Hello,

We supply radio-controlled toys to two large retail chains. They renew our listing each year on the returns figures, so a toy that comes back broken costs us the shelf. For next season we need a caged mini quadcopter for indoor play. It has to fly, and also roll along the floor, up a wall and along a ceiling. We expect to take 100,000 a year.

The craft is displayed ready to fly in a pack with room for a 110 mm cube. With its battery it may weigh 22 g at most, and one charge must give 5 minutes of flight.

Most returns follow a crash. Running into a wall, or into the straight edge of a shelf or door frame, must not stop a propeller. The craft should also survive a fall of 1 m onto a hard floor, whichever way up it lands. Homes are dry in winter and damp in summer, and it has to hold together in both.

Owners must be able to change the battery and the propellers without tools. Our returns bench has a soldering iron and little time, and needs to replace a single motor without dismantling the rest.

The transmitter and the charger exist already and stay as they are. The transmitter works at 2.4 GHz. The charger takes one 3.7 V lithium polymer cell up to 4.2 V, through a keyed two-pole connector with 1 mm round contacts at 2.6 mm pitch.

The factory moulds small plastic toys. Its moulds do not reliably fill broad walls thinner than 0.6 mm, and assembly is done by hand with simple jigs.

Please send us your proposal.

Kind regards

## Design

**Rolling without a drive**

The brief asks for one machine that flies and rolls on any surface, in 22 g. Flight fixes the rotors to a body that stays roughly level, while rolling needs something that turns. If the cage is fixed to the body, half a turn points the thrust at the floor. So the cage must turn freely.

A sphere in a two-axis gimbal would roll in every direction, but it needs more rings. One ring with my rim's section, 1.7 x 1 mm, weighs about 0.6 g (521 mm³ of nylon), and two would cost half a minute of flight. A barrel on one axle rolls forwards and back and steers by yaw. I take the barrel. The body pitches, and the forward share of the thrust rolls it.

The cage needs no motor and no ball bearings. Drag at the rim is about 0.20 N x 0.3 x 0.9/49.6 = 0.001 N with a 1.8 mm axle in plain bores. No wire crosses to the cage.

**Rotors first, then the cage round them**

I aim at 20.5 g, a weight of 0.201 N. To climb a wall, the thrust must carry the weight and still press the cage on. Four direct-driven 6 x 12 mm coreless motors with 35.8 mm propellers should give 0.08 to 0.09 N each. At the low end that is 0.32 N, or 1.6 times the weight, which leaves 0.12 N to press on a ceiling.

At full throttle a propeller needs 0.33 mN m at 40,000 rpm. The motor's back-EMF there is 2.64 V, so 3.7 V drives (3.7 - 2.64)/1.8 = 0.59 A, and 0.63 mN m an ampere makes 0.37 mN m. That covers the propeller and the motor's own friction.

The rotors stand 39 mm apart both ways, which leaves 3.2 mm between discs. Diagonal pairs turn the same way. The blades sweep out to 37.9 mm from the axle line, and that sets the cage. A straight edge lying across two cage rods comes nearest the axle midway between them. With rods on a 47.8 mm radius:

- Four rods let it in to 34.2 mm, into the blades.
- Five stop it at 39.1 mm, only 1.2 mm clear.
- Six stop it at 41.8 mm, 3.9 mm clear.

I use six. A finger can still reach between the rods, and bare blades could cut a child. So a fixed ring guards the tips of each propeller, 0.7 mm thick and 1.4 mm high, on four struts that pass under the blades. It stands 0.7 mm clear of the tips and 0.4 mm from the next ring, and it is open above, so the propeller lifts out. Each ring with its struts takes 156 mm³ of nylon, so the four add 0.7 g. They reach out to 39.3 mm from the axle line, still 2.5 mm inside the edge.

The wheels are 99.2 mm across and domed outward by 13.8 mm, so their inner faces pass the guard rings by about 7 mm.

**Where the grams go**

Hover takes 0.05 N a rotor, so 0.2 mN m at 30,900 rpm. That is 0.35 A at about 2.7 V in each motor, or 3.8 W for four. I allow 4.4 W for the controller and for manoeuvres. A 120 mAh cell used to 90 % then lasts 0.12 x 0.9 x 3.7/4.4 = 0.09 h, or 5.4 minutes. A 100 mAh cell would save 0.6 g, but with the guards on it would last only 0.1 x 0.9 x 3.7/4.2 = 0.079 h, or 4.7 minutes. Hover power rises with mass to the power 1.5, so each extra gram costs about 0.4 minutes. Flight time limits the mass before the 22 g does.

For that reason the circuit board is also the frame. A moulded frame would add its own mass and long leads to each motor. A 0.8 mm FR4 board carries its tracks along the arms. In a crash I assume 100 g, a 1 m fall stopped over 10 mm. That is the mean; a springy stop peaks at up to twice as much. A motor with its holder and propeller weighs about 2 g and pulls 2 N on a 10.8 mm lever. On a 4.7 mm wide arm that is 21.6/0.50 = 43 MPa, or 86 MPa at the peak. FR4 bears about 350 MPa along its weave and less on the diagonal, but still well above this.

The axle is pultruded carbon. A drop puts about 7.9 N on each wheel for the 16.1 g body, over 31 mm of rod between hub and bearing: 245 N mm/0.57 mm³ = 430 MPa, and up to 860 MPa at the peak, which is work for carbon, at some 1500 MPa, or hard steel. If one wheel took the whole load, the peak would be some 1700 MPa and could break its rod, so the drop tests must include such a landing. Rods of 2 mm would lower that to about 1250 MPa and add 0.1 g. Steel would weigh 1.8 g where carbon weighs 0.36 g. The cage rods are carbon too, 0.8 x 61 mm.

The cell hangs under the board, below the axle, so the unpowered body settles upright.

**Joints that close by hand**

At 100,000 a year the shaped plastic pieces are injection moulded: nylon where something springs or takes knocks, ABS for the canopy. One wheel tool serves both sides.

A single axle through the body would need collars glued on to keep the body central. I use two 45 mm rods instead. Each bottoms in a blind wheel hub and on the web of a sleeve between the canopy's two bearing blocks. A knock from the side then passes over shoulders, and the sleeve has 0.4 mm of end play.

Each cage rod is glued into two split end pins, which snap through bosses in the wheels. Gluing rods straight into the wheels would mean twelve wet joints to align at once. With pins, the glue sets in a length jig beforehand.

Each motor stands in a pod under the board's ring. Two lugs on the pod rise through the ring and hook into a cap above it, which carries the propeller's guard. Spreading them frees one motor, and its two leads are soldered under the arm. Small crush pips take up the board's thickness tolerance. The propeller's press fit is light, about 10 N, so it comes off by hand or in a hard crash before the pod opens.

The cell slides into a cradle from the tail, under a sprung shoe and over a 0.6 mm lip. A foam pad above the shoe supplies the force, since nylon alone is too soft a spring when damp. Three 1.2 x 5 mm screws hold cradle, board and canopy together. Their heads sit 1.5 mm above the top of the pouch.

**Bought parts and leads**

Motors, cell, carbon rods, screws and the battery connector are bought. The connector has the charger's contacts and pitch and is the only switch. It hangs on 1.2 mm leads behind the cell, more than 10 mm inside the passing rods. Motor leads climb a slit in each pod to pads under the arm. The 2.4 GHz aerial is a wire under the canopy.

**Order of work**

The sleeve lies in saddles in the upturned canopy while the axle rods are pressed in. Canopy, board, foam and cradle are screwed together. Pods, motors and caps follow, because the guard rings reach over the canopy. Then the motor leads are soldered, and propellers and cell go in. One wheel is pressed on, the six rods are snapped into it, and the second wheel closes the cage in a nest, with a comb behind the collars.

**Against the brief**

The model does not yet include the glass-fibre-spoked wheels called for below; it still has moulded nylon spokes.

- Rolls on floor, wall and ceiling: to be tested; the calculated thrust is 1.6 times the weight at 20.5 g, but 1.5 times at 22 g, less what the guards cost. Their struts cross about 5 % of each disc, and I allow 3 % of the thrust for them.
- 110 mm cube: met, at 99.2 mm across and 93.2 mm wide; the new wheels named below may use the spare 16.8 mm of width.
- 22 g: an estimated 20.5 g as modelled, to be confirmed by weighing a first craft; with the new wheels, still to be shown.
- 5 minutes: 5.4 calculated, or 5.2 if the guards cost 3 % of the thrust, since power then rises by 4.5 %. The margin is thin, to be tested: before release the 5 minutes must be flown with the guards and the new wheels on. Those wheels may add only about 0.5 g.
- Walls and straight edges: a flat wall meets the wheels first, 10.3 mm before the guards from ahead and 7.8 mm from the side, but the spokes give, so a fast hit isn't shown to be safe. An edge across the rods stops 3.9 mm from the blades and 2.5 mm from their guards, but the thin rods bend, and a fast hit could close that gap and push a guard into the blades: to be tested, once the give of rods and new wheels is worked out. If it exceeds these gaps, they must be stiffer. A corner or a finger can still enter the 47 mm gaps between rods. The guards cover the blade tips, but they are open above and, between the struts, below. The blades could still cut a child there, so no craft may be sold until a dummy finger put in from above and from below comes out uncut. If it is cut, the guards need a grille on both sides, the upper one removable by hand to free the propeller, and weight and flight time must be shown again.
- 1 m fall: missed on paper, at the wheels. I estimate that the 1.4 x 1 mm spokes reach 0.62 of yield from 0.1 m, so about 2 times yield from 1 m. For a given energy, stress falls only with the root of the spokes' volume. Reaching yield would take 3.9 times the volume, or about 2.5 g more. The craft would weigh 23 g, over the limit, and flight would drop to 4.6 minutes. I keep the weight and the flight time, so the production wheels need straight spokes of glass-fibre rod, which stores several times the energy of nylon, gram for gram, and gives more than carbon. They add handwork and put the hubs farther out, to clear the guard rings, and drop tests from 1 m must show whether the wheels bend or break. The axle's bending also loads the nylon sleeve and the canopy's bearing blocks, which need the same test.
- Holding together, dry or damp: missed on paper, at the battery catch and the end pins. I estimate that the battery catch holds 4.5 N in damp nylon against 3.8 N in that fall, and an end pin 5 N against 3.3 N. But at the peak those loads could reach 7.6 N and 6.6 N, and both would let go, so the lip and the barbs must be made to hold more, then drop-tested dry and damp.
- Battery and propellers without tools: met by the layout, through the gaps between the rods. The hand forces, about 10 N at a propeller and up to 8 N at the battery's tab, are estimates to be tested.
- One motor replaced alone: met, by one propeller, one cap and two solder joints. The cap's guard ring is 38.6 mm across and passes out through the 47 mm gap between rods.
- Transmitter and charger: the cell's voltage and the connector's contacts and pitch suit the charger and the radio has the right band. We still need the charger's current and polarity and the transmitter's protocol from you; pairing is to be tested.
- Moulding limit: met by the broad walls of pods, caps and cradle, at 0.6 mm or more; the caps' flats and the end pins are thinner, but only over small spots. The blades are 0.65 mm in mid-chord but taper to 0.25 mm at the edges, so their filling is to be tested.

Two trade-offs remain. The connector at the tail pulls the body's centre of mass back, so at rest it sits about 7 degrees nose up, and the rear rotors work slightly harder. And once a wheel is off, its axle rod can pull out of the sleeve, so changing the canopy or a cage part is bench work. The canopy also lies under the guard rings, so all four caps come off before it.

design.py (build123d, millimetres) builds the pieces and their assembly, and ends with product, the parts list, where each made piece names the folder of its shop programs. Its other words: bodies: what moves as one, the first standing still; joins: how the copies of a body hold; joints: a tree, each at 0 in the pose drawn; rolls: how it runs on the floor; cables: drawn only; order: each copy with the way it comes from, and how far; show: about six seconds of the product at work; along: threaded on before the wire is fixed; yearly: how many are made in a year; spec: the ratings, loads, sizes and flows of such a product; drives: what moves each axis; balances: it walks, flies, swims or balances. Part 1 of 2:

FILE: design.py
"""Caged rolling mini quadcopter: a board-frame nano quadcopter that hangs on the axle of a free-turning cage."""
import functools
import math

from build123d import *


# Heights of the body are measured from the axle. The nose points to -y, so the craft's left is +x.

# ---- Cage
WHEEL_R = 49.6
RIM_W, RIM_T, RIM_EDGE = 1.7, 1.0, 0.3
RIM_X = 32.8  # inner face of each rim
DOME_H, DOME_R, DOME_FLAT, DOME_T = 13.8, 39, 17.8, 1.0  # flat middle, then one arc down to the rim
SPOKE_W, SPOKE_BLEND, SPOKE_EDGE = 1.4, 0.9, 0.25
INNER_RING_R = 23.6
WEB_R = 3.8
HUB_D, HUB_L = 3.5, 5.2
HUB_DEPTH = HUB_L - DOME_T
RODS, ROD_R, ROD_D = 6, 47.8, 0.8
RIM_PAD = [(48.4, 6.5), (46.5, 12), (46.0, 5.0), (45.4, 3.9)]  # half of the rim's swelling at each rod: radial, tangential
BOSS_D, BOSS_L, BOSS_BORE = 3.3, 3.7, 1.8
FUNNEL_D, FUNNEL_L = 2.4, 0.6  # leads each pin's tip into its boss
CAGE_ANGLE = 30  # the front rod above level
AXLE_D = 1.8
# Push fits grip on crush ribs: their number and radius, how far they stand under the shaft and the bore over it
HUB_RIBS, SLEEVE_RIBS, POD_RIBS = (3, 0.3, 0.09, 0.1), (6, 0.2, 0.09, 0.04), (4, 0.6, 0.09, 0.1)
PROP_RIBS = (3, 0.12, 0.05, 0.1)  # light, so that a propeller comes off at about 10 N, long before its pod opens
GLUE_GAP = 0.1  # on the diameter
LEAD_IN = 0.3
DRAFT = 1

COLLAR_D, COLLAR_L = 2.7, 1.4
PIN_D, PIN_SHANK = BOSS_BORE + 0.04, BOSS_L + RIM_T + 0.2  # tight in its boss, so that a rod stands square on one wheel
BARB_D, BARB_L, BARB_LAND, BARB_TIP_D = 2.5, 1.4, 0.3, 1.55  # the prongs end in small flats
SLIT_ROOT, PIN_SLIT_W = 1.7, (0.6, 0.75, 1.1)  # the slit opens from its root past the barbs to the tip
ROD_DEPTH = 2.8
PIN_X = RIM_X - BOSS_L  # where the collar bears
ROD_L = 2 * (PIN_X - COLLAR_L + ROD_DEPTH)

BEARING_D, BEARING_OUTER_D, BEARING_X = AXLE_D + 0.2, 3.9, 5.5  # plain bores in the canopy
# The axle is two rods, each bottomed in a hub and on the web of the sleeve, so a knock from the side meets shoulders only
SLEEVE_D, SLEEVE_WEB, END_PLAY = 3.6, 1.2, 0.4
SLEEVE_L = 2 * BEARING_X - END_PLAY
AXLE_L = RIM_X + DOME_H - HUB_L + HUB_DEPTH - SLEEVE_WEB / 2
SADDLE_X, SADDLE_Z, SADDLE_T, SADDLE_W, SADDLE_D = 3.5, 0.8, 1.0, 6.6, SLEEVE_D + 0.55  # the sleeve lies in two saddles until the rods lift it clear

# ---- Frame board
ROTOR_XY = 19.5
BOARD_TOP, BOARD_T = -4.0, 0.8
BOARD_UNDER = BOARD_TOP - BOARD_T
PLATE_W, PLATE_L = 26.8, 23.8
ARM_W, ARM_BLEND, RING_D = 4.7, 5, 12.6
TAB_W, TAB_Y = 4.8, -15.0
MOTOR_SEAT_D = 6.05  # drilled; it centres the can
LEAD_NOTCH_W, LEAD_NOTCH_R, LUG_NOTCH_R, ROUTER_R = 1.6, 4.4, 4.8, 0.5
SCREWS = [(0, -12.7), (-5.8, 9.8), (5.8, 9.8)]
SCREW_D, SCREW_L, SCREW_HEAD_D, SCREW_HEAD_H, SCREW_PITCH = 1.2, 5, 1.9, 0.7, 0.4
SCREW_CLEAR_D, SCREW_PILOT_D, SCREW_PILOT_LS = 1.4, 0.95, (3.9, 5.8, 5.8)  # each post is cored up to the roof

# ---- Motors: coreless 6 x 12, front face at MOTOR_TOP
MOTOR_D, MOTOR_L, MOTOR_TOP = 6, 12, 2.5
MOTOR_BASE, MOTOR_PLAY = MOTOR_TOP - MOTOR_L, 0.2  # room under the lip of the pod's cap
SHAFT_D, SHAFT_OUT = 0.8, 4
NOSE_D, NOSE_H = 2.2, 0.5
CAN_T, TUBE_BORE, TUBE_L = 0.25, 1.6, 8.2
MAGNET_D, MAGNET_L = 4.3, 7.2
BUSH_L = 1.2
BUSH_ZS = (NOSE_H - BUSH_L, -TUBE_L)
COIL_D, COIL_BORE, COIL_FROM, COIL_TO, COIL_DISC = 5.3, 4.5, -1.0, -9.3, 0.7
COMMUTATOR_D, COMMUTATOR_L = 1.4, 1.2
CAP_L, CAP_FLOOR, CAP_SUNK = 2.0, 0.8, 0.4

# ---- Pods: x along the lugs, y along the arm toward the middle of the craft
POD_D, POD_TOP, POD_CREASE, POD_TIP = 7.3, 3.5, -13.0, -17.2
POD_MOUTH_D, POD_EDGE = 3.8, 0.5
BEAD_D, BEAD_H = 7.8, 0.6
LUG_W, LUG_R, LUG_T, LUG_TOP, LUG_ROOT = 2.6, 4.4, 0.8, -1.8, -6.0
HOOK_W, HOOK_X, HOOK_Z, HOOK_SLOPE, EYE_PLAY = 1.6, 3.15, -2.7, 8, 0.2  # on the inner face of each lug; the slope locks itself
PIP_W, PIP_H, NIP = 0.5, 0.2, 0.05  # four crush pips take up the board's tolerance; pips and hooks each stand NIP too close
POD_RIM = BOARD_UNDER + NIP - PIP_H
WINDOW_W, WINDOW_FROM, WINDOW_TO = 2.8, -1.0, MOTOR_TOP + MOTOR_PLAY
CROWN_NOTCH = 0.2
GUARD_R, GUARD_WALL, GUARD_Z, GUARD_H = 18.6, 0.7, 4.8, 1.4  # the cap's ring round the blade tips, just above the canopy's roof
STRUT_W, STRUT_ROOT, STRUT_END = 0.8, (3.3, 2.4), (19.1, 4.4)  # its four struts: radius and z along their undersides
SLIT_W, SLIT_TO = 1.3, -12.1
SLOT_W, SLOT_TO = 1.5, -8.4
LEDGE_D, FOOT_WALL = 5.2, 0.8  # the can stands on this ledge

# ---- Propellers: z from the underside of the hub
PROP_Z, PROP_HUB_D, PROP_HUB_H, PROP_BORE_L = 3.5, 3.0, 4.9, 3.0
BLADE_EDGE = 0.25
BLADE = [  # radius, leading edge (y, z), trailing edge (y, z), thickness, camber
    (0.7, 0.8, 2.8, -0.8, 1.5, 0.7, 0.05), (3, 1.7, 3.0, -1.8, 1.3, 0.65, 0.2), (6, 2.5, 3.05, -2.7, 1.35, 0.65, 0.3),
    (9, 2.9, 3.0, -3.1, 1.5, 0.65, 0.35), (12, 2.8, 2.8, -3.0, 1.7, 0.65, 0.35), (14.6, 2.4, 2.65, -2.5, 1.95, 0.65, 0.25),
    (16.4, 1.8, 2.5, -1.8, 2.1, 0.6, 0.15), (17.5, 1.0, 2.4, -1.0, 2.2, 0.5, 0.05), (17.9, 0.3, 2.35, -0.3, 2.3, 0.35, 0)]
FRONT_BLADES, REAR_BLADES = 58, 61  # how the blades stand to x

# ---- Canopy
CHEEK_INNER = 2.5
CHEEK = [  # swing from the nose, y of the pivot, crown height, knee radius, crest and crease (radius, z), slope of the shoulder, rim radius
    (8, -2, 4.2, 13.3, (13.6, -6.6), (13.65, -7.3), 80, 13.85), (15, -2, 4.15, 12.8, (13.35, -4.7), (13.45, -5.4), 78, 13.7),
    (22, -2, 4.1, 12.0, (12.9, -2.65), (13.0, -3.35), 74, 13.45), (30, -2, 4.0, 10.8, (12.1, -0.7), (12.3, -1.4), 64, 13.15),
    (37, -2, 3.9, 10.0, (11.45, 0.5), (11.75, -0.25), 56, 13.0), (45, -2, 3.8, 9.3, (10.75, 1.45), (11.1, 0.7), 48, 12.8),
    (60, -2, 3.6, 8.4, (9.65, 2.5), (10.1, 1.8), 38, 12.4), (75, -2, 3.4, 7.8, (8.85, 3.0), (9.4, 2.3), 30, 12.1),
    (90, -2, 3.35, 7.5, (8.5, 3.2), (9.1, 2.5), 26, 11.95), (90, 0.5, 3.35, 7.4, (8.4, 3.3), (9.05, 2.6), 24, 11.95),
    (90, 3, 3.45, 7.4, (8.4, 3.4), (9.05, 2.65), 24, 11.95), (90, 5.5, 3.5, 7.4, (8.4, 3.45), (9.05, 2.7), 24, 11.95),
    (90, 8, 3.55, 7.4, (8.4, 3.5), (9.05, 2.7), 24, 11.95), (90, 10.5, 3.55, 7.4, (8.35, 3.5), (9.05, 2.7), 24, 11.95),
    (90, 13, 3.55, 7.4, (8.35, 3.5), (9.05, 2.65), 26, 11.9), (90, 15.5, 3.5, 7.4, (8.3, 3.45), (9.0, 2.5), 28, 11.8),
    (90, 18, 3.4, 7.4, (8.25, 3.35), (8.9, 2.3), 30, 11.6)]
STRIPE_HALF, STRIPE_END, FIN_X, FIN_START = 3.0, -8.8, 7.4, 0
COCKPIT_EDGE = [(3.7, -6.9), (6.2, -4.0)]  # between the stripe and the fin
CHEEK_LIP = 0.4
STRIPE = [(-14.85, -5), (-14.3, -1.4), (-13.1, 0.7), (-11.5, 1.85), (-9.6, 2.5), (-7.5, 2.9), (-4.5, 3.0)]  # y, z on the middle line
STRIPE_W, STRIPE_CROWN = 8.4, 0.55
ARCH_X = (5, 8.3)
CABIN = [(-8.6, 1.9, 0.3, -2.0), (-6.2, 3.65, 2.45, 0.3), (-3, 4.2, 3.35, 1.5), (0, 4.35, 3.55, 1.75),
         (3, 4.5, 3.75, 1.95), (7, 4.45, 3.75, 2.2), (11, 4.1, 3.35, 2.25), (14, 3.5, 2.85, 1.85), (17.5, 2.6, 1.9, 1.2)]  # y, height in the middle and at ARCH_X
ROOF = [(-1.5, 4.6, 3.85, 2.1), (2, 4.9, 4.25, 2.3), (6, 4.95, 4.4, 2.55), (10, 4.75, 4.25, 2.7), (14, 4.4, 3.95, 2.8), (17.5, 4.05, 3.6, 2.75)]
BROW = [(0, 0.1), (2.8, 0.7), (5.0, 2.3), (7.9, 1.5)]  # middle, arc, corner, foot
ROOF_PANEL = [(0, 1.5), (2.6, 2.1), (4.3, 3.5), (4.4, 20)]
ROOF_BEVEL, ROOF_LEVEL = 0.5, 4  # the frame's walls lean by this much a millimetre; its plans hold at this height
SIDE_LIGHT = [(5.7, 4.2), (7.7, 2.6), (7.7, 10.8), (5.8, 10.0)]
TAIL_PLAN = [(0, 14.7), (2, 14.5), (3.7, 13.9), (4.9, 16.0), (7.4, 14.7), (8.0, 16.9), (8.4, 16.9), (9.1, 14.9), (12.5, 12.0)]
TAIL_SIDE = [(12.7, BOARD_TOP), (13.7, 0), (15.0, 1.9), (17.0, 2.7)]
VENTS, VENT_Y, VENT_PITCH, VENT_L, VENT_W, VENT_BOW = 3, 9.6, 1.65, 6.0, 0.7, 0.35
PANELS = [[(-2.3, -1.6), (2.5, -1.7), (11.6, -1.0), (12.2, 1.1), (-0.9, 1.1)],  # y, z of the sunk flank panel above its rib
          [(-2.5, -3.3), (11.0, -3.3), (11.4, -1.6), (2.5, -2.3), (-2.4, -2.2)]]  # and below it
PANEL_X, PANEL_LEAN = 10.65, 14  # its floor at the axle's height
PORTS, PORT_Z = [(5.3, 1.3, 1.8), (8.9, 1.9, 1.8)], -0.2  # y, width and height
ROOM = [  # a wall of about 1 under the skin: y, half width at the foot, shoulder (x, z), height
    (-13.2, 4.7, 3.6, -2.4, -1.4), (-12.4, 6.6, 4.5, -0.9, -0.15), (-11.3, 8.1, 5.7, 0.05, 0.7), (-9.8, 9.3, 7.0, 0.6, 1.15),
    (-8, 10.2, 8.4, 0.85, 1.65), (-6, 10.65, 9.3, 1.1, 2.2), (-3.5, 10.8, 9.55, 1.3, 2.95), (-1, 10.7, 9.5, 1.35, 3.3), (2, 10.7, 9.45, 1.55, 3.5),
    (5, 10.7, 9.45, 1.65, 3.55), (8, 10.7, 9.45, 1.65, 3.35), (11, 10.7, 9.45, 1.6, 2.95), (14, 10.7, 9.45, 1.5, 2.35), (17.5, 10.6, 9.3, 1.2, 1.5)]
POST_D = 2.8

# ---- Cradle and cell
CRADLE_W, CRADLE_TOP, CRADLE_BOTTOM, CRADLE_WALL, CRADLE_EDGE = 18, -6.3, -14.6, 0.8, 1.1
CRADLE_FRONT, CRADLE_REAR, HOOP_W = -11, 8.4, 2.0
FINGER_X, FINGER_W, FINGER_Y = 4.8, 3.0, -12.5
RAIL_X, RAIL_W = 8.3, 0.8
SIDE_WINDOW = (12, 4.2)
SEAT_Z, EAR_W, EAR_Z = -5.6, 3.5, -6.9  # the screw heads bear here, sunk in pockets that keep them off the pouch
NOSE_POST_D, NOSE_POST_Z, HEAD_POCKET_D = 3.3, -7.5, 2.1
CELL_L, CELL_W, CELL_T, CELL_NOSE, CELL_EDGE = 23, 16, 6, 1.8, 0.9  # pouch 601623
TAPE_L, TAPE_W, TAPE_T = 2, 15, 3.6  # its protection board, folded against its end under tape
PULL_L, PULL_W, PULL_T = 8, 6, 0.3  # the tape runs on as a pull tab
LIP_W, LIP_H, LIP_LAND, LIP_OUT, LIP_IN, CELL_PLAY = 5, 0.6, 0.3, 60, 25, 0.1
SILL_H = 0.6  # deepens the tongue and the rear hoop's floor, so that the lip keeps the cell in a crash tail first
SHOE_W, SHOE_TIP = 6, -6  # a tongue of the roof between foam and cell
RUNNER_W, RUNNER_HEEL, RUNNER_END = 1.2, 0, 4  # under each of its edges: flat from the tip, then a ramp to the rear
PAD_SIZE, PAD_T, PAD_CORNER, PAD_Y = (SHOE_W, 9), 2, 1, -1.5  # closed-cell foam, 40 kPa when squeezed by a quarter

# ---- Battery plug and leads: a pair with 1 mm round contacts that hangs on its leads behind the cell
PLUG_W, PLUG_H, PLUG_L, PLUG_IN, PLUG_PITCH = 6.2, 3.4, 9.5, 3.5, 2.6
SOCKET_L, SOCKET_WALL, CONTACT_D = 7.5, 0.5, 1
GRIP_L, GRIP_OUT = 1.2, 0.5  # a ledge at the far end of each half
LEAD_X, SOCKET_Z = -5.2, -11.5
POWER_WIRE, MOTOR_WIRE, AERIAL_WIRE = 1.2, 0.5, 0.5
LEAD_BEND = 3 * POWER_WIRE
POWER_PAD = (PLUG_PITCH / 2, 9.6)  # on both sides of the middle
MOTOR_PAD = (1.0, 6.8)  # under each arm, from the rotor's axis
AERIAL_PAD = (8.3, -3.2)
LED_AT = 9.6  # along each arm, from the rotor's axis

ON_BASE = (Align.CENTER, Align.CENTER, Align.MIN)
HANGING = (Align.CENTER, Align.CENTER, Align.MAX)


def mirrored(half):
    """A whole outline from its +x half."""
    return [(-x, y) for x, y in reversed(half) if x] + list(half)


def turned(points):
    """The solid of revolution about z of an outline of (radius, z)."""
    return Solid.revolve(Face(Wire.make_polygon([(r, 0, z) for r, z in points])), 360, Axis.Z)


def cone_radius(d, length):
    """The radius at the far end of a drafted post."""
    return d / 2 + length * math.tan(math.radians(DRAFT))


def ribbed_bore(d, ribs, z):
    """The section at height z of a push fit on a shaft of diameter d: the ribs crush, and the wall round them is strained by about 1 %."""
    count, radius, press, relief = ribs
    with BuildSketch(Plane.XY.offset(z)) as bore:
        Circle((d + relief) / 2)
        with PolarLocations((d - press) / 2 + radius, count, 180 / count):
            Circle(radius, mode=Mode.SUBTRACT)
    return bore.sketch


def bore_mouth(d, z, way):
    """The lead-in of such a bore, which runs from z up (way 1) or down (way -1)."""
    return turned([(0, z), (d / 2 + 0.15, z), (d / 2 - 0.15, z + 2 * way * LEAD_IN), (0, z + 2 * way * LEAD_IN)])


# ---------------------------------------------------------------- cage

def dome(inset):
    """All that lies under the wheel's dome, inset from its outer face."""
    radius, centre = DOME_R - inset, DOME_H - DOME_R
    foot = DOME_FLAT + math.sqrt(radius ** 2 - centre ** 2)
    with BuildPart() as solid:
        with BuildSketch(Plane.YZ):
            with BuildLine():
                Polyline((foot, 0), (0, 0), (0, DOME_H - inset), (DOME_FLAT, DOME_H - inset))
                RadiusArc((DOME_FLAT, DOME_H - inset), (foot, 0), radius)
            make_face()
        revolve(axis=Axis.Z)
    return solid.part


def on_dome_seam(edge):
    return all(abs(math.hypot(p.X, p.Y) - DOME_FLAT) < 0.01 for p in (edge @ 0, edge @ 0.5, edge @ 1))


def rim_plan():
    """A flat ring, swollen at each rod."""
    with BuildSketch() as plan:
        Circle(WHEEL_R)
        Circle(WHEEL_R - RIM_W, mode=Mode.SUBTRACT)
        with PolarLocations(0, RODS):
            Polygon(*RIM_PAD, *[(r, -t) for r, t in reversed(RIM_PAD)], align=None)
    return plan.sketch


def wheel_rim():
    with BuildPart() as rim:
        extrude(rim_plan(), amount=RIM_T)
        fillet([e for e in rim.edges().filter_by(GeomType.CIRCLE) if e.radius > WHEEL_R - 0.01], RIM_EDGE)
    return rim.part


def make_wheel():
    """z points outward from the rim's inner face."""
    rim = wheel_rim()
    with BuildPart() as wheel:
        with BuildSketch() as lattice:  # spokes, inner ring and the web at the hub
            Circle(INNER_RING_R + SPOKE_W / 2)
            Circle(INNER_RING_R - SPOKE_W / 2, mode=Mode.SUBTRACT)
            Circle(WEB_R)
            with PolarLocations(0, RODS):
                Rectangle(WHEEL_R, SPOKE_W, align=(Align.MIN, Align.CENTER))
            fillet([v for v in lattice.vertices() if math.hypot(v.X, v.Y) < INNER_RING_R + SPOKE_W and abs(math.sin(RODS / 2 * math.atan2(v.Y, v.X))) > 0.01], SPOKE_BLEND)
        extrude(amount=DOME_H + 1)
        add(dome(0), mode=Mode.INTERSECT)
        add(dome(DOME_T), mode=Mode.SUBTRACT)
        fillet([e for face in wheel.faces() if face.geom_type == GeomType.TORUS or face.center().Z > DOME_H - DOME_T - 0.01 and abs(face.normal_at().Z) > 0.99
                for e in face.edges() if e.center().Z > 0.01 and not on_dome_seam(e)], SPOKE_EDGE)

        add(rim)

        with PolarLocations(ROD_R, RODS):  # rod bosses, with a flat seat for the barb
            add(turned([(0, -BOSS_L), (BOSS_D / 2, -BOSS_L), (cone_radius(BOSS_D, BOSS_L), RIM_T / 2), (0, RIM_T / 2)]))
            add(turned([(0, -BOSS_L), (FUNNEL_D / 2, -BOSS_L), (BOSS_BORE / 2, FUNNEL_L - BOSS_L), (BOSS_BORE / 2, RIM_T),
                        (BARB_D / 2 + 0.1, RIM_T), (BARB_D / 2 + 0.1, RIM_T + BARB_L), (0, RIM_T + BARB_L)]), mode=Mode.SUBTRACT)

        mouth = DOME_H - HUB_L  # hub with a blind bore, which holds the axle captive
        add(turned([(0, mouth), (HUB_D / 2, mouth), (cone_radius(HUB_D, HUB_DEPTH), DOME_H - DOME_T), (0, DOME_H - DOME_T)]))
        extrude(ribbed_bore(AXLE_D, HUB_RIBS, mouth), amount=HUB_DEPTH, mode=Mode.SUBTRACT)
        add(bore_mouth(AXLE_D, mouth, 1), mode=Mode.SUBTRACT)
    return wheel.part


def make_end_pin():
    """z = 0 where the collar bears on the boss; the split barb springs out behind the rim."""
    tip, bore, shift = PIN_SHANK + BARB_L, (ROD_D + GLUE_GAP) / 2, (BARB_D - PIN_D) / 2
    root, neck, mouth = (w / 2 for w in PIN_SLIT_W)
    with BuildPart() as pin:
        with BuildSketch(Plane.XZ):
            Polygon((0, ROD_DEPTH - COLLAR_L), (bore, ROD_DEPTH - COLLAR_L), (bore, LEAD_IN - COLLAR_L), (bore + 0.15, -COLLAR_L),
                    (COLLAR_D / 2, -COLLAR_L), (COLLAR_D / 2, 0), (PIN_D / 2, 0), (PIN_D / 2, PIN_SHANK), (0, PIN_SHANK), align=None)
        revolve(axis=Axis.Z)
        with Locations((shift, 0, PIN_SHANK), (-shift, 0, PIN_SHANK)):  # squeezed together, the barbs are as round as the shank
            add(turned([(0, 0), (PIN_D / 2, 0), (PIN_D / 2, BARB_LAND), (BARB_TIP_D / 2 - shift, BARB_L), (0, BARB_L)]))
        with BuildSketch(Plane.XZ) as slit:
            Polygon(*mirrored([(root, SLIT_ROOT), (neck, PIN_SHANK), (mouth, tip)]), align=None)
            fillet(slit.vertices().group_by(Axis.Y)[0], root - 0.05)
        extrude(amount=BARB_D, both=True, mode=Mode.SUBTRACT)
    return pin.part


def carbon_rod(d, length):
    with BuildPart() as rod:
        Cylinder(d / 2, length, rotation=(0, 90, 0))
        chamfer(rod.edges().filter_by(GeomType.CIRCLE), d / 8)
    return rod.part


def make_cage_rod():
    return carbon_rod(ROD_D, ROD_L)


def make_axle():
    """One of its two rods."""
    return carbon_rod(AXLE_D, AXLE_L)


def make_axle_sleeve():
    """Couples the two rods of the axle; its ends run against the canopy's bearing blocks. z = 0 in the middle of its web."""
    end = SLEEVE_L / 2
    with BuildPart() as sleeve:
        add(turned([(0, 0), (cone_radius(SLEEVE_D, end), 0), (SLEEVE_D / 2, end), (0, end)]))
        extrude(ribbed_bore(AXLE_D, SLEEVE_RIBS, SLEEVE_WEB / 2), amount=end, mode=Mode.SUBTRACT)
        add(turned([(0, end), (AXLE_D / 2 + LEAD_IN, end), (AXLE_D / 2 - 0.1, end - 2 * LEAD_IN), (0, end - 2 * LEAD_IN)]), mode=Mode.SUBTRACT)
        mirror(about=Plane.XY)
    return sleeve.part


# ---------------------------------------------------------------- frame board

# Each rotor: name, place, and the turn that points its +y along the arm to the middle.
ROTORS = [("front left", ROTOR_XY, -ROTOR_XY, 45), ("front right", -ROTOR_XY, -ROTOR_XY, -45),
          ("rear right", -ROTOR_XY, ROTOR_XY, -135), ("rear left", ROTOR_XY, ROTOR_XY, 135)]
ARMS = [Location((x, y, 0), (0, 0, turn)) for _, x, y, turn in ROTORS]


def make_frame_board():
    with BuildPart() as board:
        with BuildSketch() as outline:
            Rectangle(PLATE_W, PLATE_L)
            with Locations(*ARMS):
                Circle(RING_D / 2)
                Rectangle(ARM_W, ROTOR_XY, align=(Align.CENTER, Align.MIN))
            fillet([v for v in outline.vertices() if math.hypot(v.X, v.Y) < ROTOR_XY * math.sqrt(2) - RING_D / 4
                    and abs(abs(abs(v.X) - abs(v.Y)) - ARM_W / math.sqrt(2)) < 0.01], ARM_BLEND)
            with Locations((0, TAB_Y / 2)):
                SlotOverall(-TAB_Y, TAB_W, rotation=90)
            fillet([v for v in outline.vertices() if abs(v.X) < TAB_W and abs(abs(v.Y) - PLATE_L / 2) < 0.01], ROUTER_R)
            with Locations(*ARMS):  # motor seats, notched for the lugs to spring and for the leads
                Circle(MOTOR_SEAT_D / 2, mode=Mode.SUBTRACT)
                RectangleRounded(2 * LUG_NOTCH_R, LUG_W + 0.4, ROUTER_R, mode=Mode.SUBTRACT)
                RectangleRounded(LEAD_NOTCH_W, LEAD_NOTCH_R, ROUTER_R, align=(Align.CENTER, Align.MIN), mode=Mode.SUBTRACT)
            with Locations(*SCREWS):
                Circle(SCREW_CLEAR_D / 2, mode=Mode.SUBTRACT)
        extrude(amount=BOARD_T)
    return board.part


# ---------------------------------------------------------------- pods, motors and propellers

def pod_room():
    """The motor's seat in the pod, and the hollow of the foot under its ledge."""
    depth, foot = POD_CREASE - POD_TIP - FOOT_WALL, LEDGE_D / 2 - 0.05
    with BuildPart() as room:
        with BuildSketch(Plane.XZ):
            with Locations((0, POD_CREASE)):
                Ellipse(foot, depth)
                Rectangle(foot, depth, align=(Align.MIN, Align.MAX), mode=Mode.INTERSECT)
            Polygon((0, POD_CREASE), (foot, POD_CREASE), (LEDGE_D / 2, MOTOR_BASE), (0, MOTOR_BASE), align=None)
        revolve(axis=Axis.Z)
        extrude(ribbed_bore(MOTOR_D, POD_RIBS, MOTOR_BASE), amount=POD_RIM - MOTOR_BASE)
        add(bore_mouth(MOTOR_D, POD_RIM, -1))
    return room.part


def hook_face(x):
    """The height of a hook's underside, which falls toward the lug: springing in, the hook draws the cap down on the ring."""
    return HOOK_Z + (LUG_R - LUG_T - x) * math.tan(math.radians(HOOK_SLOPE))


def make_motor_pod():
    """The cup under the board. Its two lugs rise through the ring and hook into the cap."""
    r, inner, depth, room = POD_D / 2, LUG_R - LUG_T, POD_CREASE - POD_TIP, pod_room()
    with BuildPart() as pod:
        with BuildSketch(Plane.XZ):
            with Locations((0, POD_CREASE)):
                Ellipse(r - 0.1, depth)
                Rectangle(r, depth, align=(Align.MIN, Align.MAX), mode=Mode.INTERSECT)
            Polygon((0, POD_CREASE), (r - 0.1, POD_CREASE), (r, POD_CREASE + LEAD_IN), (r, POD_RIM), (0, POD_RIM), align=None)
        revolve(axis=Axis.Z)
        with BuildSketch(Plane.XZ):
            Polygon((HOOK_X, LUG_ROOT), (LUG_R, BOARD_UNDER - 0.4), (LUG_R, LUG_TOP - 0.4), (LUG_R - 0.3, LUG_TOP), (inner, LUG_TOP),
                    (inner, POD_RIM), (HOOK_X, POD_RIM), align=None)
            mirror(about=Plane.YZ)
        extrude(amount=LUG_W / 2, both=True)
        with BuildSketch(Plane.XZ):
            Polygon((inner, HOOK_Z), (inner, LUG_TOP), (HOOK_X, hook_face(HOOK_X) + 0.25), (HOOK_X, hook_face(HOOK_X)), align=None)
            mirror(about=Plane.YZ)
        extrude(amount=HOOK_W / 2, both=True)
        with BuildSketch(Plane.XY.offset(POD_RIM)):  # crush pips
            with PolarLocations(r - PIP_W / 2 - 0.01, 4, 45):
                Circle(PIP_W / 2 - 0.01)
        extrude(amount=PIP_H, taper=20)
        add(room, mode=Mode.SUBTRACT)
        with BuildSketch(Plane.XZ):  # slits along the arm let the two halves spring; the inner one takes the leads
            with Locations((0, SLIT_TO)):
                Rectangle(SLIT_W, POD_RIM - SLIT_TO, align=(Align.CENTER, Align.MIN))
        extrude(amount=POD_D, both=True, mode=Mode.SUBTRACT)
        with BuildSketch(Plane.YZ):  # a round-ended slot under each lug
            with Locations((0, SLOT_TO + SLOT_W / 2)):
                Circle(SLOT_W / 2)
                Rectangle(SLOT_W, LUG_ROOT - SLOT_TO - SLOT_W / 2, align=(Align.CENTER, Align.MIN))
        extrude(amount=POD_D, both=True, mode=Mode.SUBTRACT)
    return pod.part


def cap_room():
    """The motor's seat in the cap, and the mouth in its lip."""
    with BuildPart() as room:
        extrude(ribbed_bore(MOTOR_D, POD_RIBS, BOARD_TOP), amount=MOTOR_TOP + MOTOR_PLAY - BOARD_TOP)
        add(bore_mouth(MOTOR_D, BOARD_TOP, 1))
        with Locations((0, 0, POD_TOP)):
            Cylinder(POD_MOUTH_D / 2, POD_TOP - MOTOR_TOP, align=HANGING)
    return room.part


def make_pod_cap():
    """The windowed sleeve on top of the board, with the propeller's guard; the board's ring lies between it and the pod."""
    r, flat, room = POD_D / 2, LUG_R - LUG_T - 0.05, cap_room()
    with BuildPart() as cap:
        with BuildSketch(Plane.XZ) as profile:
            Polygon((0, BOARD_TOP), (BEAD_D / 2, BOARD_TOP), (BEAD_D / 2, BOARD_TOP + BEAD_H / 2), (r, BOARD_TOP + BEAD_H), (r, POD_TOP), (0, POD_TOP), align=None)
            fillet(profile.vertices().group_by(Axis.Y)[-1].sort_by(Axis.X)[-1], POD_EDGE)
        revolve(axis=Axis.Z)
        with Locations(*[(side * (flat + BEAD_H / 2), 0, BOARD_TOP) for side in (1, -1)]):  # a flat behind each lug
            Box(BEAD_H, BEAD_D, LUG_TOP - BOARD_TOP, align=ON_BASE, mode=Mode.SUBTRACT)
        add(room, mode=Mode.SUBTRACT)
        for plane in (Plane.XZ, Plane.YZ):  # four windows
            with BuildSketch(plane):
                with Locations((0, (WINDOW_FROM + WINDOW_TO) / 2)):
                    Rectangle(WINDOW_W, WINDOW_TO - WINDOW_FROM)
            extrude(amount=POD_D, both=True, mode=Mode.SUBTRACT)
        with BuildSketch(Plane.XZ):  # an eye for each hook, with a sill of the same slope
            Polygon(*[(x, hook_face(x) + NIP) for x in (LEDGE_D / 2, LUG_R)], (LUG_R, LUG_TOP), (LEDGE_D / 2, LUG_TOP), align=None)
            mirror(about=Plane.YZ)
        extrude(amount=HOOK_W / 2 + EYE_PLAY, both=True, mode=Mode.SUBTRACT)
        with BuildSketch(Plane.YZ):  # a notch in the crown above it
            with Locations((0, POD_TOP)):
                Rectangle(WINDOW_W, 2 * CROWN_NOTCH)
        extrude(amount=POD_D, both=True, mode=Mode.SUBTRACT)
        for side in (1, -1):  # four struts run from the pillars between the windows out under the blades
            with BuildSketch(Plane((0, 0, 0), x_dir=(1, side, 0), z_dir=(side, -1, 0))):
                Polygon(STRUT_ROOT, STRUT_END, (STRUT_END[0], STRUT_END[1] + STRUT_W), (STRUT_ROOT[0], STRUT_ROOT[1] + STRUT_W), align=None)
                mirror(about=Plane.YZ)
            extrude(amount=STRUT_W / 2, both=True)
        add(tube(2 * (GUARD_R + GUARD_WALL), 2 * GUARD_R, GUARD_Z, GUARD_Z + GUARD_H))  # the guard ring
    return cap.part


def tube(outer, bore, z0, z1):
    with BuildPart() as part:
        with BuildSketch(Plane.XY.offset(z0)):
            Circle(outer / 2)
            Circle(bore / 2, mode=Mode.SUBTRACT)
        extrude(amount=z1 - z0)
    return part.part


def make_motor_can():
    """Drawn steel can with its bearing tube; z = 0 at the front face."""
    with BuildPart() as can:
        Cylinder(MOTOR_D / 2, MOTOR_L, align=HANGING)
        fillet(can.edges().group_by(Axis.Z)[-1], 0.4)
        with Locations((0, 0, -2 * CAN_T)):
            Cylinder(MOTOR_D / 2 - CAN_T, MOTOR_L, align=HANGING, mode=Mode.SUBTRACT)
        with Locations((0, 0, NOSE_H)):
            Cylinder(NOSE_D / 2, NOSE_H + TUBE_L, align=HANGING)
            Hole(TUBE_BORE / 2)
    return can.part


def make_motor_magnet():
    return tube(MAGNET_D, NOSE_D, -TUBE_L, MAGNET_L - TUBE_L)


def make_motor_bush():
    return tube(TUBE_BORE, SHAFT_D + 0.03, 0, BUSH_L)


def make_motor_cap():
    """Brush cap, crimped into the rear of the can."""
    with BuildPart() as cap:
        with Locations((0, 0, CAP_SUNK - MOTOR_L)):
            Cylinder(MOTOR_D / 2 - CAN_T, CAP_L, align=ON_BASE)
            with Locations((0, 0, CAP_FLOOR)):
                Cylinder(MAGNET_D / 2, CAP_L, align=ON_BASE, mode=Mode.SUBTRACT)
        with Locations(*[(side * (COMMUTATOR_D / 2 + 0.12), 0, COIL_TO - COMMUTATOR_L / 2 - 0.1) for side in (1, -1)]):
            Box(0.2, MAGNET_D, 0.4)  # brushes
    return cap.part


def make_motor_rotor():
    """Shaft, ironless bell winding and commutator."""
    with BuildPart() as rotor:
        with Locations((0, 0, SHAFT_OUT)):
            Cylinder(SHAFT_D / 2, SHAFT_OUT - COIL_TO, align=HANGING)
        chamfer(rotor.edges().group_by(Axis.Z)[-1], 0.1)
        add(tube(COIL_D, COIL_BORE, COIL_TO, COIL_FROM))
        with Locations((0, 0, COIL_TO)):
            Cylinder(COIL_D / 2, COIL_DISC, align=ON_BASE)
            Cylinder(COMMUTATOR_D / 2, COMMUTATOR_L, align=HANGING)
    return rotor.part


def blade_section(hand, r, y0, z0, y1, z1, thick, camber):
    """A cambered section with a small land at each edge."""
    def skin(side):
        edge, bulge = side * BLADE_EDGE / 2, (camber + side * (thick - BLADE_EDGE) / 2) * 4 / 3
        return [Vector(r, hand * (y0 + (y1 - y0) * t), z0 + (z1 - z0) * t + edge + bulge * lift) for t, lift in ((0, 0), (0.1, 1), (0.75, 1), (1, 0))]
    top, under = skin(1), skin(-1)[::-1]
    return Wire([Edge.make_bezier(*top), Edge.make_line(top[-1], under[0]), Edge.make_bezier(*under), Edge.make_line(under[-1], top[0])])


def propeller(hand):
    """hand 1 lifts when it turns anticlockwise, seen from above."""
    blade = Solid.make_loft([blade_section(hand, *row) for row in BLADE])
    with BuildPart() as prop:
        with BuildSketch(Plane.XZ) as hub:
            Rectangle(PROP_HUB_D / 2, PROP_HUB_H, align=(Align.MIN, Align.MIN))
            fillet(hub.vertices().group_by(Axis.Y)[-1].sort_by(Axis.X)[-1], PROP_HUB_D / 2 - 0.05)
        revolve(axis=Axis.Z)
        with PolarLocations(0, 2):
            add(blade)
        extrude(ribbed_bore(SHAFT_D, PROP_RIBS, 0), amount=PROP_BORE_L, mode=Mode.SUBTRACT)  # the shaft's end stops the hub clear of the can
        add(bore_mouth(SHAFT_D, 0, 1), mode=Mode.SUBTRACT)
    return prop.part


def make_propeller_ccw():
    return propeller(1)


def make_propeller_cw():
    return propeller(-1)


# ---------------------------------------------------------------- canopy

UNDER = BOARD_TOP - 1  # the canopy's bodies start here and are trimmed at the board
ABOVE = 7


def cheek_section(swing, pivot, crown, knee, crest, crease, slope, rim):
    """An upright section: over the cheek to its crest, down a step to the crease, and round the shoulder to the rim."""
    def at(r, z):
        return Vector(r * math.sin(math.radians(swing)), pivot - r * math.cos(math.radians(swing)), z)
    (r, z), reach, foot = crease, 0.72 * (rim - crease[0]), min(UNDER, crease[1] - 3)
    top = [at(CHEEK_INNER, crown), at(knee, crown), at(*crest)]
    shoulder = [at(r, z), at(r + reach, z - reach * math.tan(math.radians(slope))), at(rim - 0.05, foot + 0.55 * (z - foot)), at(rim + 0.05, foot)]
    return Wire([Edge.make_bezier(*top), Edge.make_line(top[-1], shoulder[0]), Edge.make_bezier(*shoulder),
                 Edge.make_line(shoulder[-1], at(CHEEK_INNER, foot)), Edge.make_line(at(CHEEK_INNER, foot), top[0])])


def cockpit_plan(z):
    """The opening between the cheeks at height z: the nose stripe, the windscreen and the roof."""
    grow = (z - BOARD_TOP) * math.tan(math.radians(1.5))
    start, end = Vector(STRIPE_HALF + grow, STRIPE_END, z), Vector(FIN_X + grow, FIN_START, z)
    bend = Edge.make_spline([start, *[Vector(x + grow, y, z) for x, y in COCKPIT_EDGE], end], [Vector(0, 1, 0)] * 2)
    back = Wire.make_polygon([end, (end.X, 20, z), (-1, 20, z), (-1, -20, z), (start.X, -20, z), start], close=False)
    return Wire([bend, *back.edges()])


def arch(y, *heights):
    """A section across the cabin or the roof."""
    points = [Vector(x, y, z) for x, z in mirrored(list(zip((0, *ARCH_X), heights)))]
    sides = Wire.make_polygon([points[-1], (ARCH_X[-1], y, UNDER), (-ARCH_X[-1], y, UNDER), points[0]], close=False)
    return Wire([Edge.make_spline(points, parameters=[p.X for p in points]), *sides.edges()])


def stripe_section(x):
    drop = STRIPE_CROWN * (2 * x / STRIPE_W) ** 2
    points = [Vector(x, y + drop, z - drop * (z > UNDER)) for y, z in STRIPE]
    back = Wire.make_polygon([points[-1], (x, points[-1].Y, UNDER), points[0]], close=False)
    return Wire([Edge.make_spline(points), *back.edges()])


def bowed_prism(outline, spread):
    """A prism on a plan that is the same on both sides and starts with a bow across the middle. With spread 1 it opens upward, with -1 it closes."""
    def plan(z):
        lean = spread * ROOF_BEVEL * (z - ROOF_LEVEL)
        half = [(x + lean * min(x / outline[2][0], 1) * (spread > 0), y - lean) for x, y in outline]
        points = [Vector(x, y, z) for x, y in mirrored(half)]
        bow = slice(len(half) - 3, len(half) + 2)
        rest = Wire.make_polygon(points[bow.stop - 1:] + points[:bow.start + 1], close=False)
        return Wire([Edge.make_spline(points[bow]), *rest.edges()])
    return Solid.make_loft([plan(0.5), plan(ABOVE)], ruled=True)


@functools.cache
def canopy_skin():
    """The filled outer shape: two cheeks that run out into fins, the stripe, the cabin and the roof frame."""
    with BuildPart() as cheek:
        add(Solid.make_loft([cheek_section(*row) for row in CHEEK]))
        add(Solid.make_loft([cockpit_plan(-2 * ABOVE), cockpit_plan(ABOVE)], ruled=True), mode=Mode.SUBTRACT)
        split(bisect_by=Plane.XY.offset(BOARD_TOP - 0.2))
        fillet([e for e in cheek.edges() if (e @ 0.5).Z > BOARD_TOP and (e @ 0.5).X < FIN_X + CHEEK_LIP and abs((e @ 0).Y - (e @ 1).Y) > 1], CHEEK_LIP)
    with BuildPart() as roof:
        add(Solid.make_loft([arch(*row) for row in ROOF]))
        add(bowed_prism([*BROW, (BROW[-1][0], ROOF[-1][0] + 4)], -1), mode=Mode.INTERSECT)
        add(bowed_prism(ROOF_PANEL, 1), mode=Mode.SUBTRACT)
        with BuildSketch(Plane.XY.offset(UNDER)):
            Polygon(*SIDE_LIGHT, align=None)
            mirror(about=Plane.YZ)
        extrude(amount=ABOVE - UNDER, mode=Mode.SUBTRACT)
    with BuildPart() as skin:
        add(Solid.make_loft([arch(*row) for row in CABIN]))
        add(Solid.make_loft([stripe_section(x) for x in (-STRIPE_W / 2, 0, STRIPE_W / 2)]))
        add(roof.part)
        add(cheek.part)
        add(cheek.part.mirror(Plane.YZ))
    return skin.part


def room_section(y, half, x, z, high):
    """A section of the hollow: up the flank, round the shoulder, under the fin and over the cabin."""
    flank = [(half, UNDER), (x + 0.15 * (half - x), UNDER + 0.85 * (z - UNDER)), (x, z), (0.8 * x, z)]
    vault = [flank[-1], (0.65 * x, z), (0.45 * x, high), (0, high)]
    curves = [Edge.make_bezier(*[Vector(side * u, y, v) for u, v in points[::side]]) for points, side in ((flank, 1), (vault, 1), (vault, -1), (flank, -1))]
    return Wire([*curves, Edge.make_line((-half, y, UNDER), (half, y, UNDER))])


@functools.cache
def canopy_room():
    """The hollow, less the screw posts, the sleeve's saddles and the two bearing blocks."""
    with BuildPart() as room:
        add(Solid.make_loft([room_section(*row) for row in ROOM]))
        for place, depth in zip(SCREWS, SCREW_PILOT_LS):
            with Locations((*place, BOARD_TOP)):
                Cone(POST_D / 2, cone_radius(POST_D, ABOVE - BOARD_TOP), ABOVE - BOARD_TOP, align=ON_BASE, mode=Mode.SUBTRACT)
                Cylinder(SCREW_PILOT_D / 2, depth, align=ON_BASE)
                Cone(SCREW_CLEAR_D / 2, SCREW_PILOT_D / 2, LEAD_IN, align=ON_BASE)
        with BuildPart(mode=Mode.SUBTRACT):
            with BuildSketch(Plane.XY.offset(SADDLE_Z)):
                with GridLocations(2 * SADDLE_X, 0, 2, 1):
                    Rectangle(SADDLE_T, SADDLE_W)
            extrude(amount=ABOVE, taper=-DRAFT)
            Cylinder(SADDLE_D / 2, SLEEVE_L, rotation=(0, 90, 0), mode=Mode.SUBTRACT)
        for side in (1, -1):
            with BuildSketch(Plane.YZ.offset(side * BEARING_X)):
                Circle(BEARING_OUTER_D / 2)
                Trapezoid(2 * cone_radius(BEARING_OUTER_D, ABOVE), ABOVE, 90 + DRAFT, align=(Align.CENTER, Align.MIN))  # as wide as the boss, and drafted from there to the roof
            extrude(amount=side * (PANEL_X + 1 - BEARING_X), mode=Mode.SUBTRACT)
    return room.part


@functools.cache
def canopy_tail():
    """What is cut away behind the tail: it leans back under the fins and is notched between the spoilers."""
    far = 40
    with BuildPart() as tail:
        with BuildSketch(Plane.YZ):
            Polygon((TAIL_SIDE[0][0], -far), (far, -far), (far, far), (TAIL_SIDE[-1][0], far), *reversed(TAIL_SIDE), align=None)
        extrude(amount=far, both=True)
        with BuildSketch():
            Polygon(*mirrored([*TAIL_PLAN, (TAIL_PLAN[-1][0], far)]), align=None)
        extrude(amount=far, both=True)
    return tail.part


@functools.cache
def flank_cuts():
    """The sunk panel of the +x flank, its ports and the axle's bore."""
    with BuildPart() as cuts:
        with BuildSketch(Plane.YZ) as panel:
            for outline in PANELS:
                Polygon(*outline, align=None)
            fillet(panel.vertices(), 0.45)
        extrude(amount=40)
        split(bisect_by=Plane((PANEL_X, 0, 0), z_dir=(1, 0, math.tan(math.radians(PANEL_LEAN)))))
        with BuildSketch(Plane.YZ.offset(BEARING_X - 1)):
            Circle(BEARING_D / 2)
        extrude(amount=PANEL_X)
        with Locations(Plane.YZ.offset(PANEL_X - 2 * LEAD_IN)):
            Cone(BEARING_D / 2, BEARING_D / 2 + LEAD_IN, 4 * LEAD_IN, align=ON_BASE)
        with BuildSketch(Plane.YZ.offset(FIN_X + 0.1)):
            for y, width, height in PORTS:
                with Locations((y, PORT_Z)):
                    RectangleRounded(width, height, 0.55)
        extrude(amount=PANEL_X)
    return cuts.part


@functools.cache
def roof_vents():
    with BuildPart() as vents:
        with BuildSketch():
            for y in (VENT_Y + k * VENT_PITCH for k in range(VENTS)):
                SlotArc(Edge.make_three_point_arc((-VENT_L / 2, y), (0, y + VENT_BOW), (VENT_L / 2, y)), VENT_W)
        extrude(amount=ABOVE)
    return vents.part


def make_canopy():
    skin, room, tail, vents = canopy_skin(), canopy_room(), canopy_tail(), roof_vents()
    with BuildPart() as canopy:
        add(skin)
        split(bisect_by=Plane.XY.offset(BOARD_TOP))
        add(tail, mode=Mode.SUBTRACT)
        add(flank_cuts(), mode=Mode.SUBTRACT)
        add(flank_cuts().mirror(Plane.YZ), mode=Mode.SUBTRACT)
        add(room, mode=Mode.SUBTRACT)
        add(vents, mode=Mode.SUBTRACT)
    return canopy.part


# ---------------------------------------------------------------- cradle and cell

BAY_Z = (CRADLE_TOP + CRADLE_BOTTOM) / 2
BAY_H = CRADLE_TOP - CRADLE_BOTTOM - 2 * CRADLE_WALL
BAY_DRAFT = 0.55
CELL_Y, CELL_Z = FINGER_Y + CRADLE_WALL, BAY_Z - BAY_H / 2
LIP_Y = CELL_Y + CELL_L + CELL_PLAY
LIP_CREST = LIP_Y + LIP_H / math.tan(math.radians(LIP_OUT))


def bay_core(rear):
    """The cell's bay, which widens toward its open rear."""
    with BuildPart() as bay:
        for y in (CELL_Y, rear):
            grow = 2 * (y - CELL_Y) * math.tan(math.radians(BAY_DRAFT))
            with BuildSketch(Plane.XZ.offset(-y)):
                with Locations((0, BAY_Z)):
                    RectangleRounded(CRADLE_W - 2 * CRADLE_WALL + grow, BAY_H + grow, CRADLE_EDGE - CRADLE_WALL + grow / 2)
        loft(ruled=True)
    return bay.part

def make_battery_cradle():
    middle, length, bay = (CRADLE_FRONT + CRADLE_REAR) / 2, CRADLE_REAR - CRADLE_FRONT, bay_core(CRADLE_REAR)
    gap, nose, ears = length - 2 * HOOP_W, SCREWS[0], SCREWS[1:]
    with BuildPart() as cradle:
        with BuildSketch(Plane.XZ.offset(-CRADLE_REAR)):  # a sleeve, with two rails that bear on the board
            with Locations((0, BAY_Z)):
                RectangleRounded(CRADLE_W, CRADLE_TOP - CRADLE_BOTTOM, CRADLE_EDGE)
            with Locations((RAIL_X, BOARD_UNDER), (-RAIL_X, BOARD_UNDER)):
                Rectangle(RAIL_W, BOARD_UNDER - CRADLE_TOP + CRADLE_WALL, align=(Align.CENTER, Align.MAX))
        extrude(amount=length)
        with Locations((0, middle, BAY_Z)):  # opened above and below, which leaves two hoops and two bands
            Box(2 * RAIL_X - RAIL_W, gap, BAY_H + 2, align=ON_BASE, mode=Mode.SUBTRACT)
            Box(2 * FINGER_X - FINGER_W, gap, BAY_H, align=HANGING, mode=Mode.SUBTRACT)
        with Locations((0, SHOE_TIP, CRADLE_TOP)):  # the shoe, which the foam presses down
            Box(SHOE_W, CRADLE_REAR - SHOE_TIP, CRADLE_WALL, align=(Align.CENTER, Align.MIN, Align.MAX))
        with BuildSketch(Plane.YZ):
            with Locations((middle, BAY_Z)):
                RectangleRounded(*SIDE_WINDOW, 1.2)
        extrude(amount=CRADLE_W, both=True, mode=Mode.SUBTRACT)

        with BuildPart() as fingers:  # the bands turn up round the cell's nose and back to the front hoop
            with BuildSketch(Plane.XY.offset(BAY_Z)):
                with Locations((FINGER_X, FINGER_Y), (-FINGER_X, FINGER_Y)):
                    Rectangle(FINGER_W, CRADLE_FRONT - FINGER_Y + CRADLE_WALL, align=(Align.CENTER, Align.MIN))
            extrude(amount=CRADLE_TOP - BAY_Z, taper=DRAFT)
            mirror(about=Plane.XY.offset(BAY_Z))
            fillet(fingers.edges().filter_by(Axis.X).group_by(Axis.Z)[-1].group_by(Axis.Y)[0], CRADLE_EDGE)
        with Locations(*[(x, y, BOARD_UNDER) for x, y in ears]):  # two ears behind the rear hoop
            Cylinder(EAR_W / 2, BOARD_UNDER - EAR_Z, align=HANGING)
            Box(EAR_W, ears[0][1] - CRADLE_REAR + HOOP_W / 2, BOARD_UNDER - EAR_Z, align=(Align.CENTER, Align.MAX, Align.MAX))
        add(bay, mode=Mode.SUBTRACT)

        with Locations((*nose, BOARD_UNDER)):  # nose post, on a tongue from the front hoop
            Cylinder(NOSE_POST_D / 2, BOARD_UNDER - NOSE_POST_Z, align=HANGING)
            Box(EAR_W - 1, CRADLE_FRONT + HOOP_W - nose[1], BOARD_UNDER - CRADLE_TOP + CRADLE_WALL, align=(Align.CENTER, Align.MIN, Align.MAX))
        with Locations(*[(x, y, BOARD_UNDER) for x, y in SCREWS]):
            Cylinder(SCREW_CLEAR_D / 2, BOARD_UNDER - SEAT_Z, align=HANGING, mode=Mode.SUBTRACT)
        with Locations(*[(x, y, SEAT_Z) for x, y in SCREWS]):
            Cylinder(HEAD_POCKET_D / 2, SEAT_Z - NOSE_POST_Z, align=HANGING, mode=Mode.SUBTRACT)
        with Locations(*[(x, y, SEAT_Z) for x, y in ears]):  # the ears' pockets open to the rear
            Box(HEAD_POCKET_D, EAR_W, SEAT_Z - EAR_Z, align=(Align.CENTER, Align.MIN, Align.MAX), mode=Mode.SUBTRACT)
        with BuildSketch(*[Plane.YZ.offset(side * (SHOE_W - RUNNER_W) / 2) for side in (1, -1)]):  # the cell slides in under the shoe's runners
            sole, root = CELL_Z + CELL_T, CRADLE_TOP - CRADLE_WALL / 2
            Polygon((SHOE_TIP, root), (SHOE_TIP, sole), (RUNNER_HEEL, sole), (RUNNER_END, root), align=None)
        extrude(amount=RUNNER_W / 2, both=True)
        with Locations((0, CRADLE_REAR - HOOP_W / 2, CRADLE_BOTTOM)):  # the sill under the rear hoop
            Box(CRADLE_W - 2 * CRADLE_EDGE, HOOP_W, SILL_H, align=HANGING)
        with BuildSketch(Plane.YZ):  # the tongue behind the rear hoop, with its lip
            root, crest, under = CRADLE_REAR - HOOP_W, CELL_Z + LIP_H, CRADLE_BOTTOM - SILL_H
            tip = LIP_CREST + LIP_LAND + LIP_H / math.tan(math.radians(LIP_IN))
            Polygon((root, under), (tip, under), (tip, CELL_Z), (LIP_CREST + LIP_LAND, crest), (LIP_CREST, crest),
                    (LIP_Y, CELL_Z), (root, CELL_Z), align=None)
        extrude(amount=LIP_W / 2, both=True)
    return cradle.part


def make_body_screw():
    """Thread-forming pan head screw with a cross recess; z = 0 under the head."""
    with BuildPart() as screw:
        Cylinder(SCREW_HEAD_D / 2, SCREW_HEAD_H, align=ON_BASE)
        fillet(screw.edges().group_by(Axis.Z)[-1], 0.3)
        Cylinder(SCREW_D / 2, SCREW_L, align=HANGING)
        chamfer(screw.edges().group_by(Axis.Z)[0], 0.2)
        with Locations((0, 0, SCREW_HEAD_H)):
            Box(1.1, 0.3, 0.45, align=HANGING, mode=Mode.SUBTRACT)
            Box(0.3, 1.1, 0.45, align=HANGING, mode=Mode.SUBTRACT)
    return screw.part


def make_cell():
    """Foil pouch; its protection board lies under tape at the rear."""
    with BuildPart() as cell:
        Box(CELL_W, CELL_L, CELL_T, align=(Align.CENTER, Align.MIN, Align.MIN))
        fillet(cell.edges().filter_by(Axis.Z).group_by(Axis.Y)[0], CELL_NOSE)
        fillet([e for e in cell.edges().filter_by(Plane.XY) if e.center().Y < CELL_L - CELL_EDGE], CELL_EDGE)
    return cell.part


def make_cell_board():
    with BuildPart() as board:
        with Locations((0, CELL_L, CELL_T / 2)):
            Box(TAPE_W, TAPE_L, TAPE_T, align=(Align.CENTER, Align.MIN, Align.CENTER))
        fillet(board.edges().group_by(Axis.Y)[-1], 0.4)
        with BuildSketch(Plane.XY.offset((CELL_T + TAPE_T) / 2)):
            with Locations((0, CELL_L)):
                RectangleRounded(PULL_W, TAPE_L + PULL_L, 1.5, align=(Align.CENTER, Align.MIN))
        extrude(amount=-PULL_T)
    return board.part


def make_foam_pad():
    with BuildPart() as pad:
        with BuildSketch():
            RectangleRounded(*PAD_SIZE, PAD_CORNER)
        extrude(amount=PAD_T)
    return pad.part


def plug_nose():
    """The plug's nose, from the joint upward; two cut corners key it."""
    with BuildPart() as nose:
        with BuildSketch() as section:
            Rectangle(PLUG_W - 2 * SOCKET_WALL, PLUG_H - 2 * SOCKET_WALL)
            chamfer(section.vertices().group_by(Axis.Y)[-1], 0.6)
        extrude(amount=PLUG_IN)
        with GridLocations(PLUG_PITCH, 0, 2, 1):
            Cylinder(CONTACT_D / 2, PLUG_IN, align=ON_BASE, mode=Mode.SUBTRACT)
    return nose.part


def plug_grip(length):
    """A housing from the joint upward or downward, with its ledge for the fingers."""
    with BuildPart() as grip:
        with BuildSketch():
            RectangleRounded(PLUG_W, PLUG_H, 0.6)
        extrude(amount=length)
        with BuildSketch(Plane.XY.offset(length)):
            RectangleRounded(PLUG_W + 2 * GRIP_OUT, PLUG_H, 0.6)
        extrude(amount=-math.copysign(GRIP_L, length))
    return grip.part


def make_power_socket():
    """z = 0 at the joint; the leads enter from above."""
    grip, nose = plug_grip(SOCKET_L), plug_nose()
    with BuildPart() as socket:
        add(grip)
        add(nose, mode=Mode.SUBTRACT)
    return socket.part


def make_cell_plug():
    """z = 0 at the joint; the leads enter from below."""
    grip, nose = plug_grip(PLUG_IN - PLUG_L), plug_nose()
    with BuildPart() as plug:
        add(grip)
        add(nose)
    return plug.part


# ---------------------------------------------------------------- assembly

BODY = Pos(0, 0, WHEEL_R)
OUTWARD = [Rot(0, 90, 0), Rot(0, -90, 0)]
RODS_AT = [BODY * Pos(Vector(0, -ROD_R, 0).rotate(Axis.X, -CAGE_ANGLE - k * 360 / RODS)) for k in range(RODS)]
WHEEL_TURN = Rot(-CAGE_ANGLE - 90, 0, 0)
MOTORS_AT = [BODY * arm * Pos(0, 0, MOTOR_TOP) for arm in ARMS]
PROPS_AT = [BODY * Pos(x, y, PROP_Z) * Rot(0, 0, angle) for (_, x, y, _), angle in zip(ROTORS, (FRONT_BLADES, -FRONT_BLADES, REAR_BLADES, -REAR_BLADES))]
CELL_LEAD_Y = CELL_Y + CELL_L + TAPE_L / 2
PLUG_Y, PLUG_Z = CELL_LEAD_Y + 2 * LEAD_BEND, SOCKET_Z - SOCKET_L

if __name__ == "__main__":
    wheel, pin, rod, axle = make_wheel(), make_end_pin(), make_cage_rod(), make_axle()
    pod, pod_cap, screw = make_motor_pod(), make_pod_cap(), make_body_screw()
    can, magnet, bush, cap, rotor = make_motor_can(), make_motor_magnet(), make_motor_bush(), make_motor_cap(), make_motor_rotor()
    cw, ccw = make_propeller_cw(), make_propeller_ccw()
    assembly = Compound(children=[
        BODY * Pos(0, 0, BOARD_UNDER) * make_frame_board(),  # Frame board-1
        BODY * make_canopy(),  # Canopy-1
        BODY * make_battery_cradle(),  # Battery cradle-1
        *[BODY * Pos(x, y, SEAT_Z) * Rot(180, 0, 0) * screw for x, y in SCREWS],  # Body screw
        BODY * Pos(0, PAD_Y, BOARD_UNDER - PAD_T) * make_foam_pad(),  # Foam pad-1
        BODY * Pos(0, CELL_Y, CELL_Z) * make_cell(),  # Cell-1
        BODY * Pos(0, CELL_Y, CELL_Z) * make_cell_board(),  # Cell board-1
        BODY * Pos(LEAD_X, PLUG_Y, PLUG_Z) * make_power_socket(),  # Power socket-1
        BODY * Pos(LEAD_X, PLUG_Y, PLUG_Z) * make_cell_plug(),  # Cell plug-1
        *[BODY * arm * pod for arm in ARMS],  # Motor pod
        *[BODY * arm * pod_cap for arm in ARMS],  # Pod cap
        *[place * can for place in MOTORS_AT[0::2]],  # Motor can CW
        *[place * magnet for place in MOTORS_AT[0::2]],  # Motor magnet CW
        *[place * Pos(0, 0, z) * bush for place in MOTORS_AT[0::2] for z in BUSH_ZS],  # Motor bush CW
        *[place * cap for place in MOTORS_AT[0::2]],  # Motor cap CW
        *[place * rotor for place in MOTORS_AT[0::2]],  # Motor rotor CW
        *[place * can for place in MOTORS_AT[1::2]],  # Motor can CCW
        *[place * magnet for place in MOTORS_AT[1::2]],  # Motor magnet CCW
        *[place * Pos(0, 0, z) * bush for place in MOTORS_AT[1::2] for z in BUSH_ZS],  # Motor bush CCW
        *[place * cap for place in MOTORS_AT[1::2]],  # Motor cap CCW
        *[place * rotor for place in MOTORS_AT[1::2]],  # Motor rotor CCW
        *[place * cw for place in PROPS_AT[0::2]],  # Propeller CW
        *[place * ccw for place in PROPS_AT[1::2]],  # Propeller CCW
        *[BODY * Pos(side * (SLEEVE_WEB + AXLE_L) / 2, 0, 0) * axle for side in (1, -1)],  # Axle
        BODY * OUTWARD[0] * make_axle_sleeve(),  # Axle sleeve-1
        *[BODY * WHEEL_TURN * out * Pos(0, 0, RIM_X) * wheel for out in OUTWARD],  # Wheel
        *[place * rod for place in RODS_AT],  # Cage rod
        *[place * out * Pos(0, 0, PIN_X) * pin for out in OUTWARD for place in RODS_AT],  # End pin
    ])


def cable(d, finish, points, place=Location()):
    """A lead on the body through (point, direction) pairs, given at a place of the body."""
    turn = Location((0, 0, 0), place.orientation)
    return {"d": d, "finish": finish, "through": [["body", list((BODY * place * Pos(*p)).position), list((turn * Pos(*way)).position)] for p, way in points]}


def motor_lead(arm, side, finish):
    """From the brush cap round the can's rim, up the pod's inner slit and on to its pad under the arm."""
    x, base, wall, under = side * 0.3, MOTOR_BASE, MOTOR_D / 2 + 0.4, BOARD_UNDER - MOTOR_WIRE / 2
    return cable(MOTOR_WIRE, finish, [((x, -0.2, base + CAP_SUNK), (0, 0, -1)), ((x, wall / 2 - 0.1, base - 1.5), AFT), ((x, wall, base + CAP_SUNK), UP),
                                      ((x, wall, under - 1.8), UP), ((x * 1.5, wall + 1.8, under), (side * 0.2, 1, 0)), ((side * MOTOR_PAD[0], MOTOR_PAD[1] + 0.4, under), AFT)], arm)
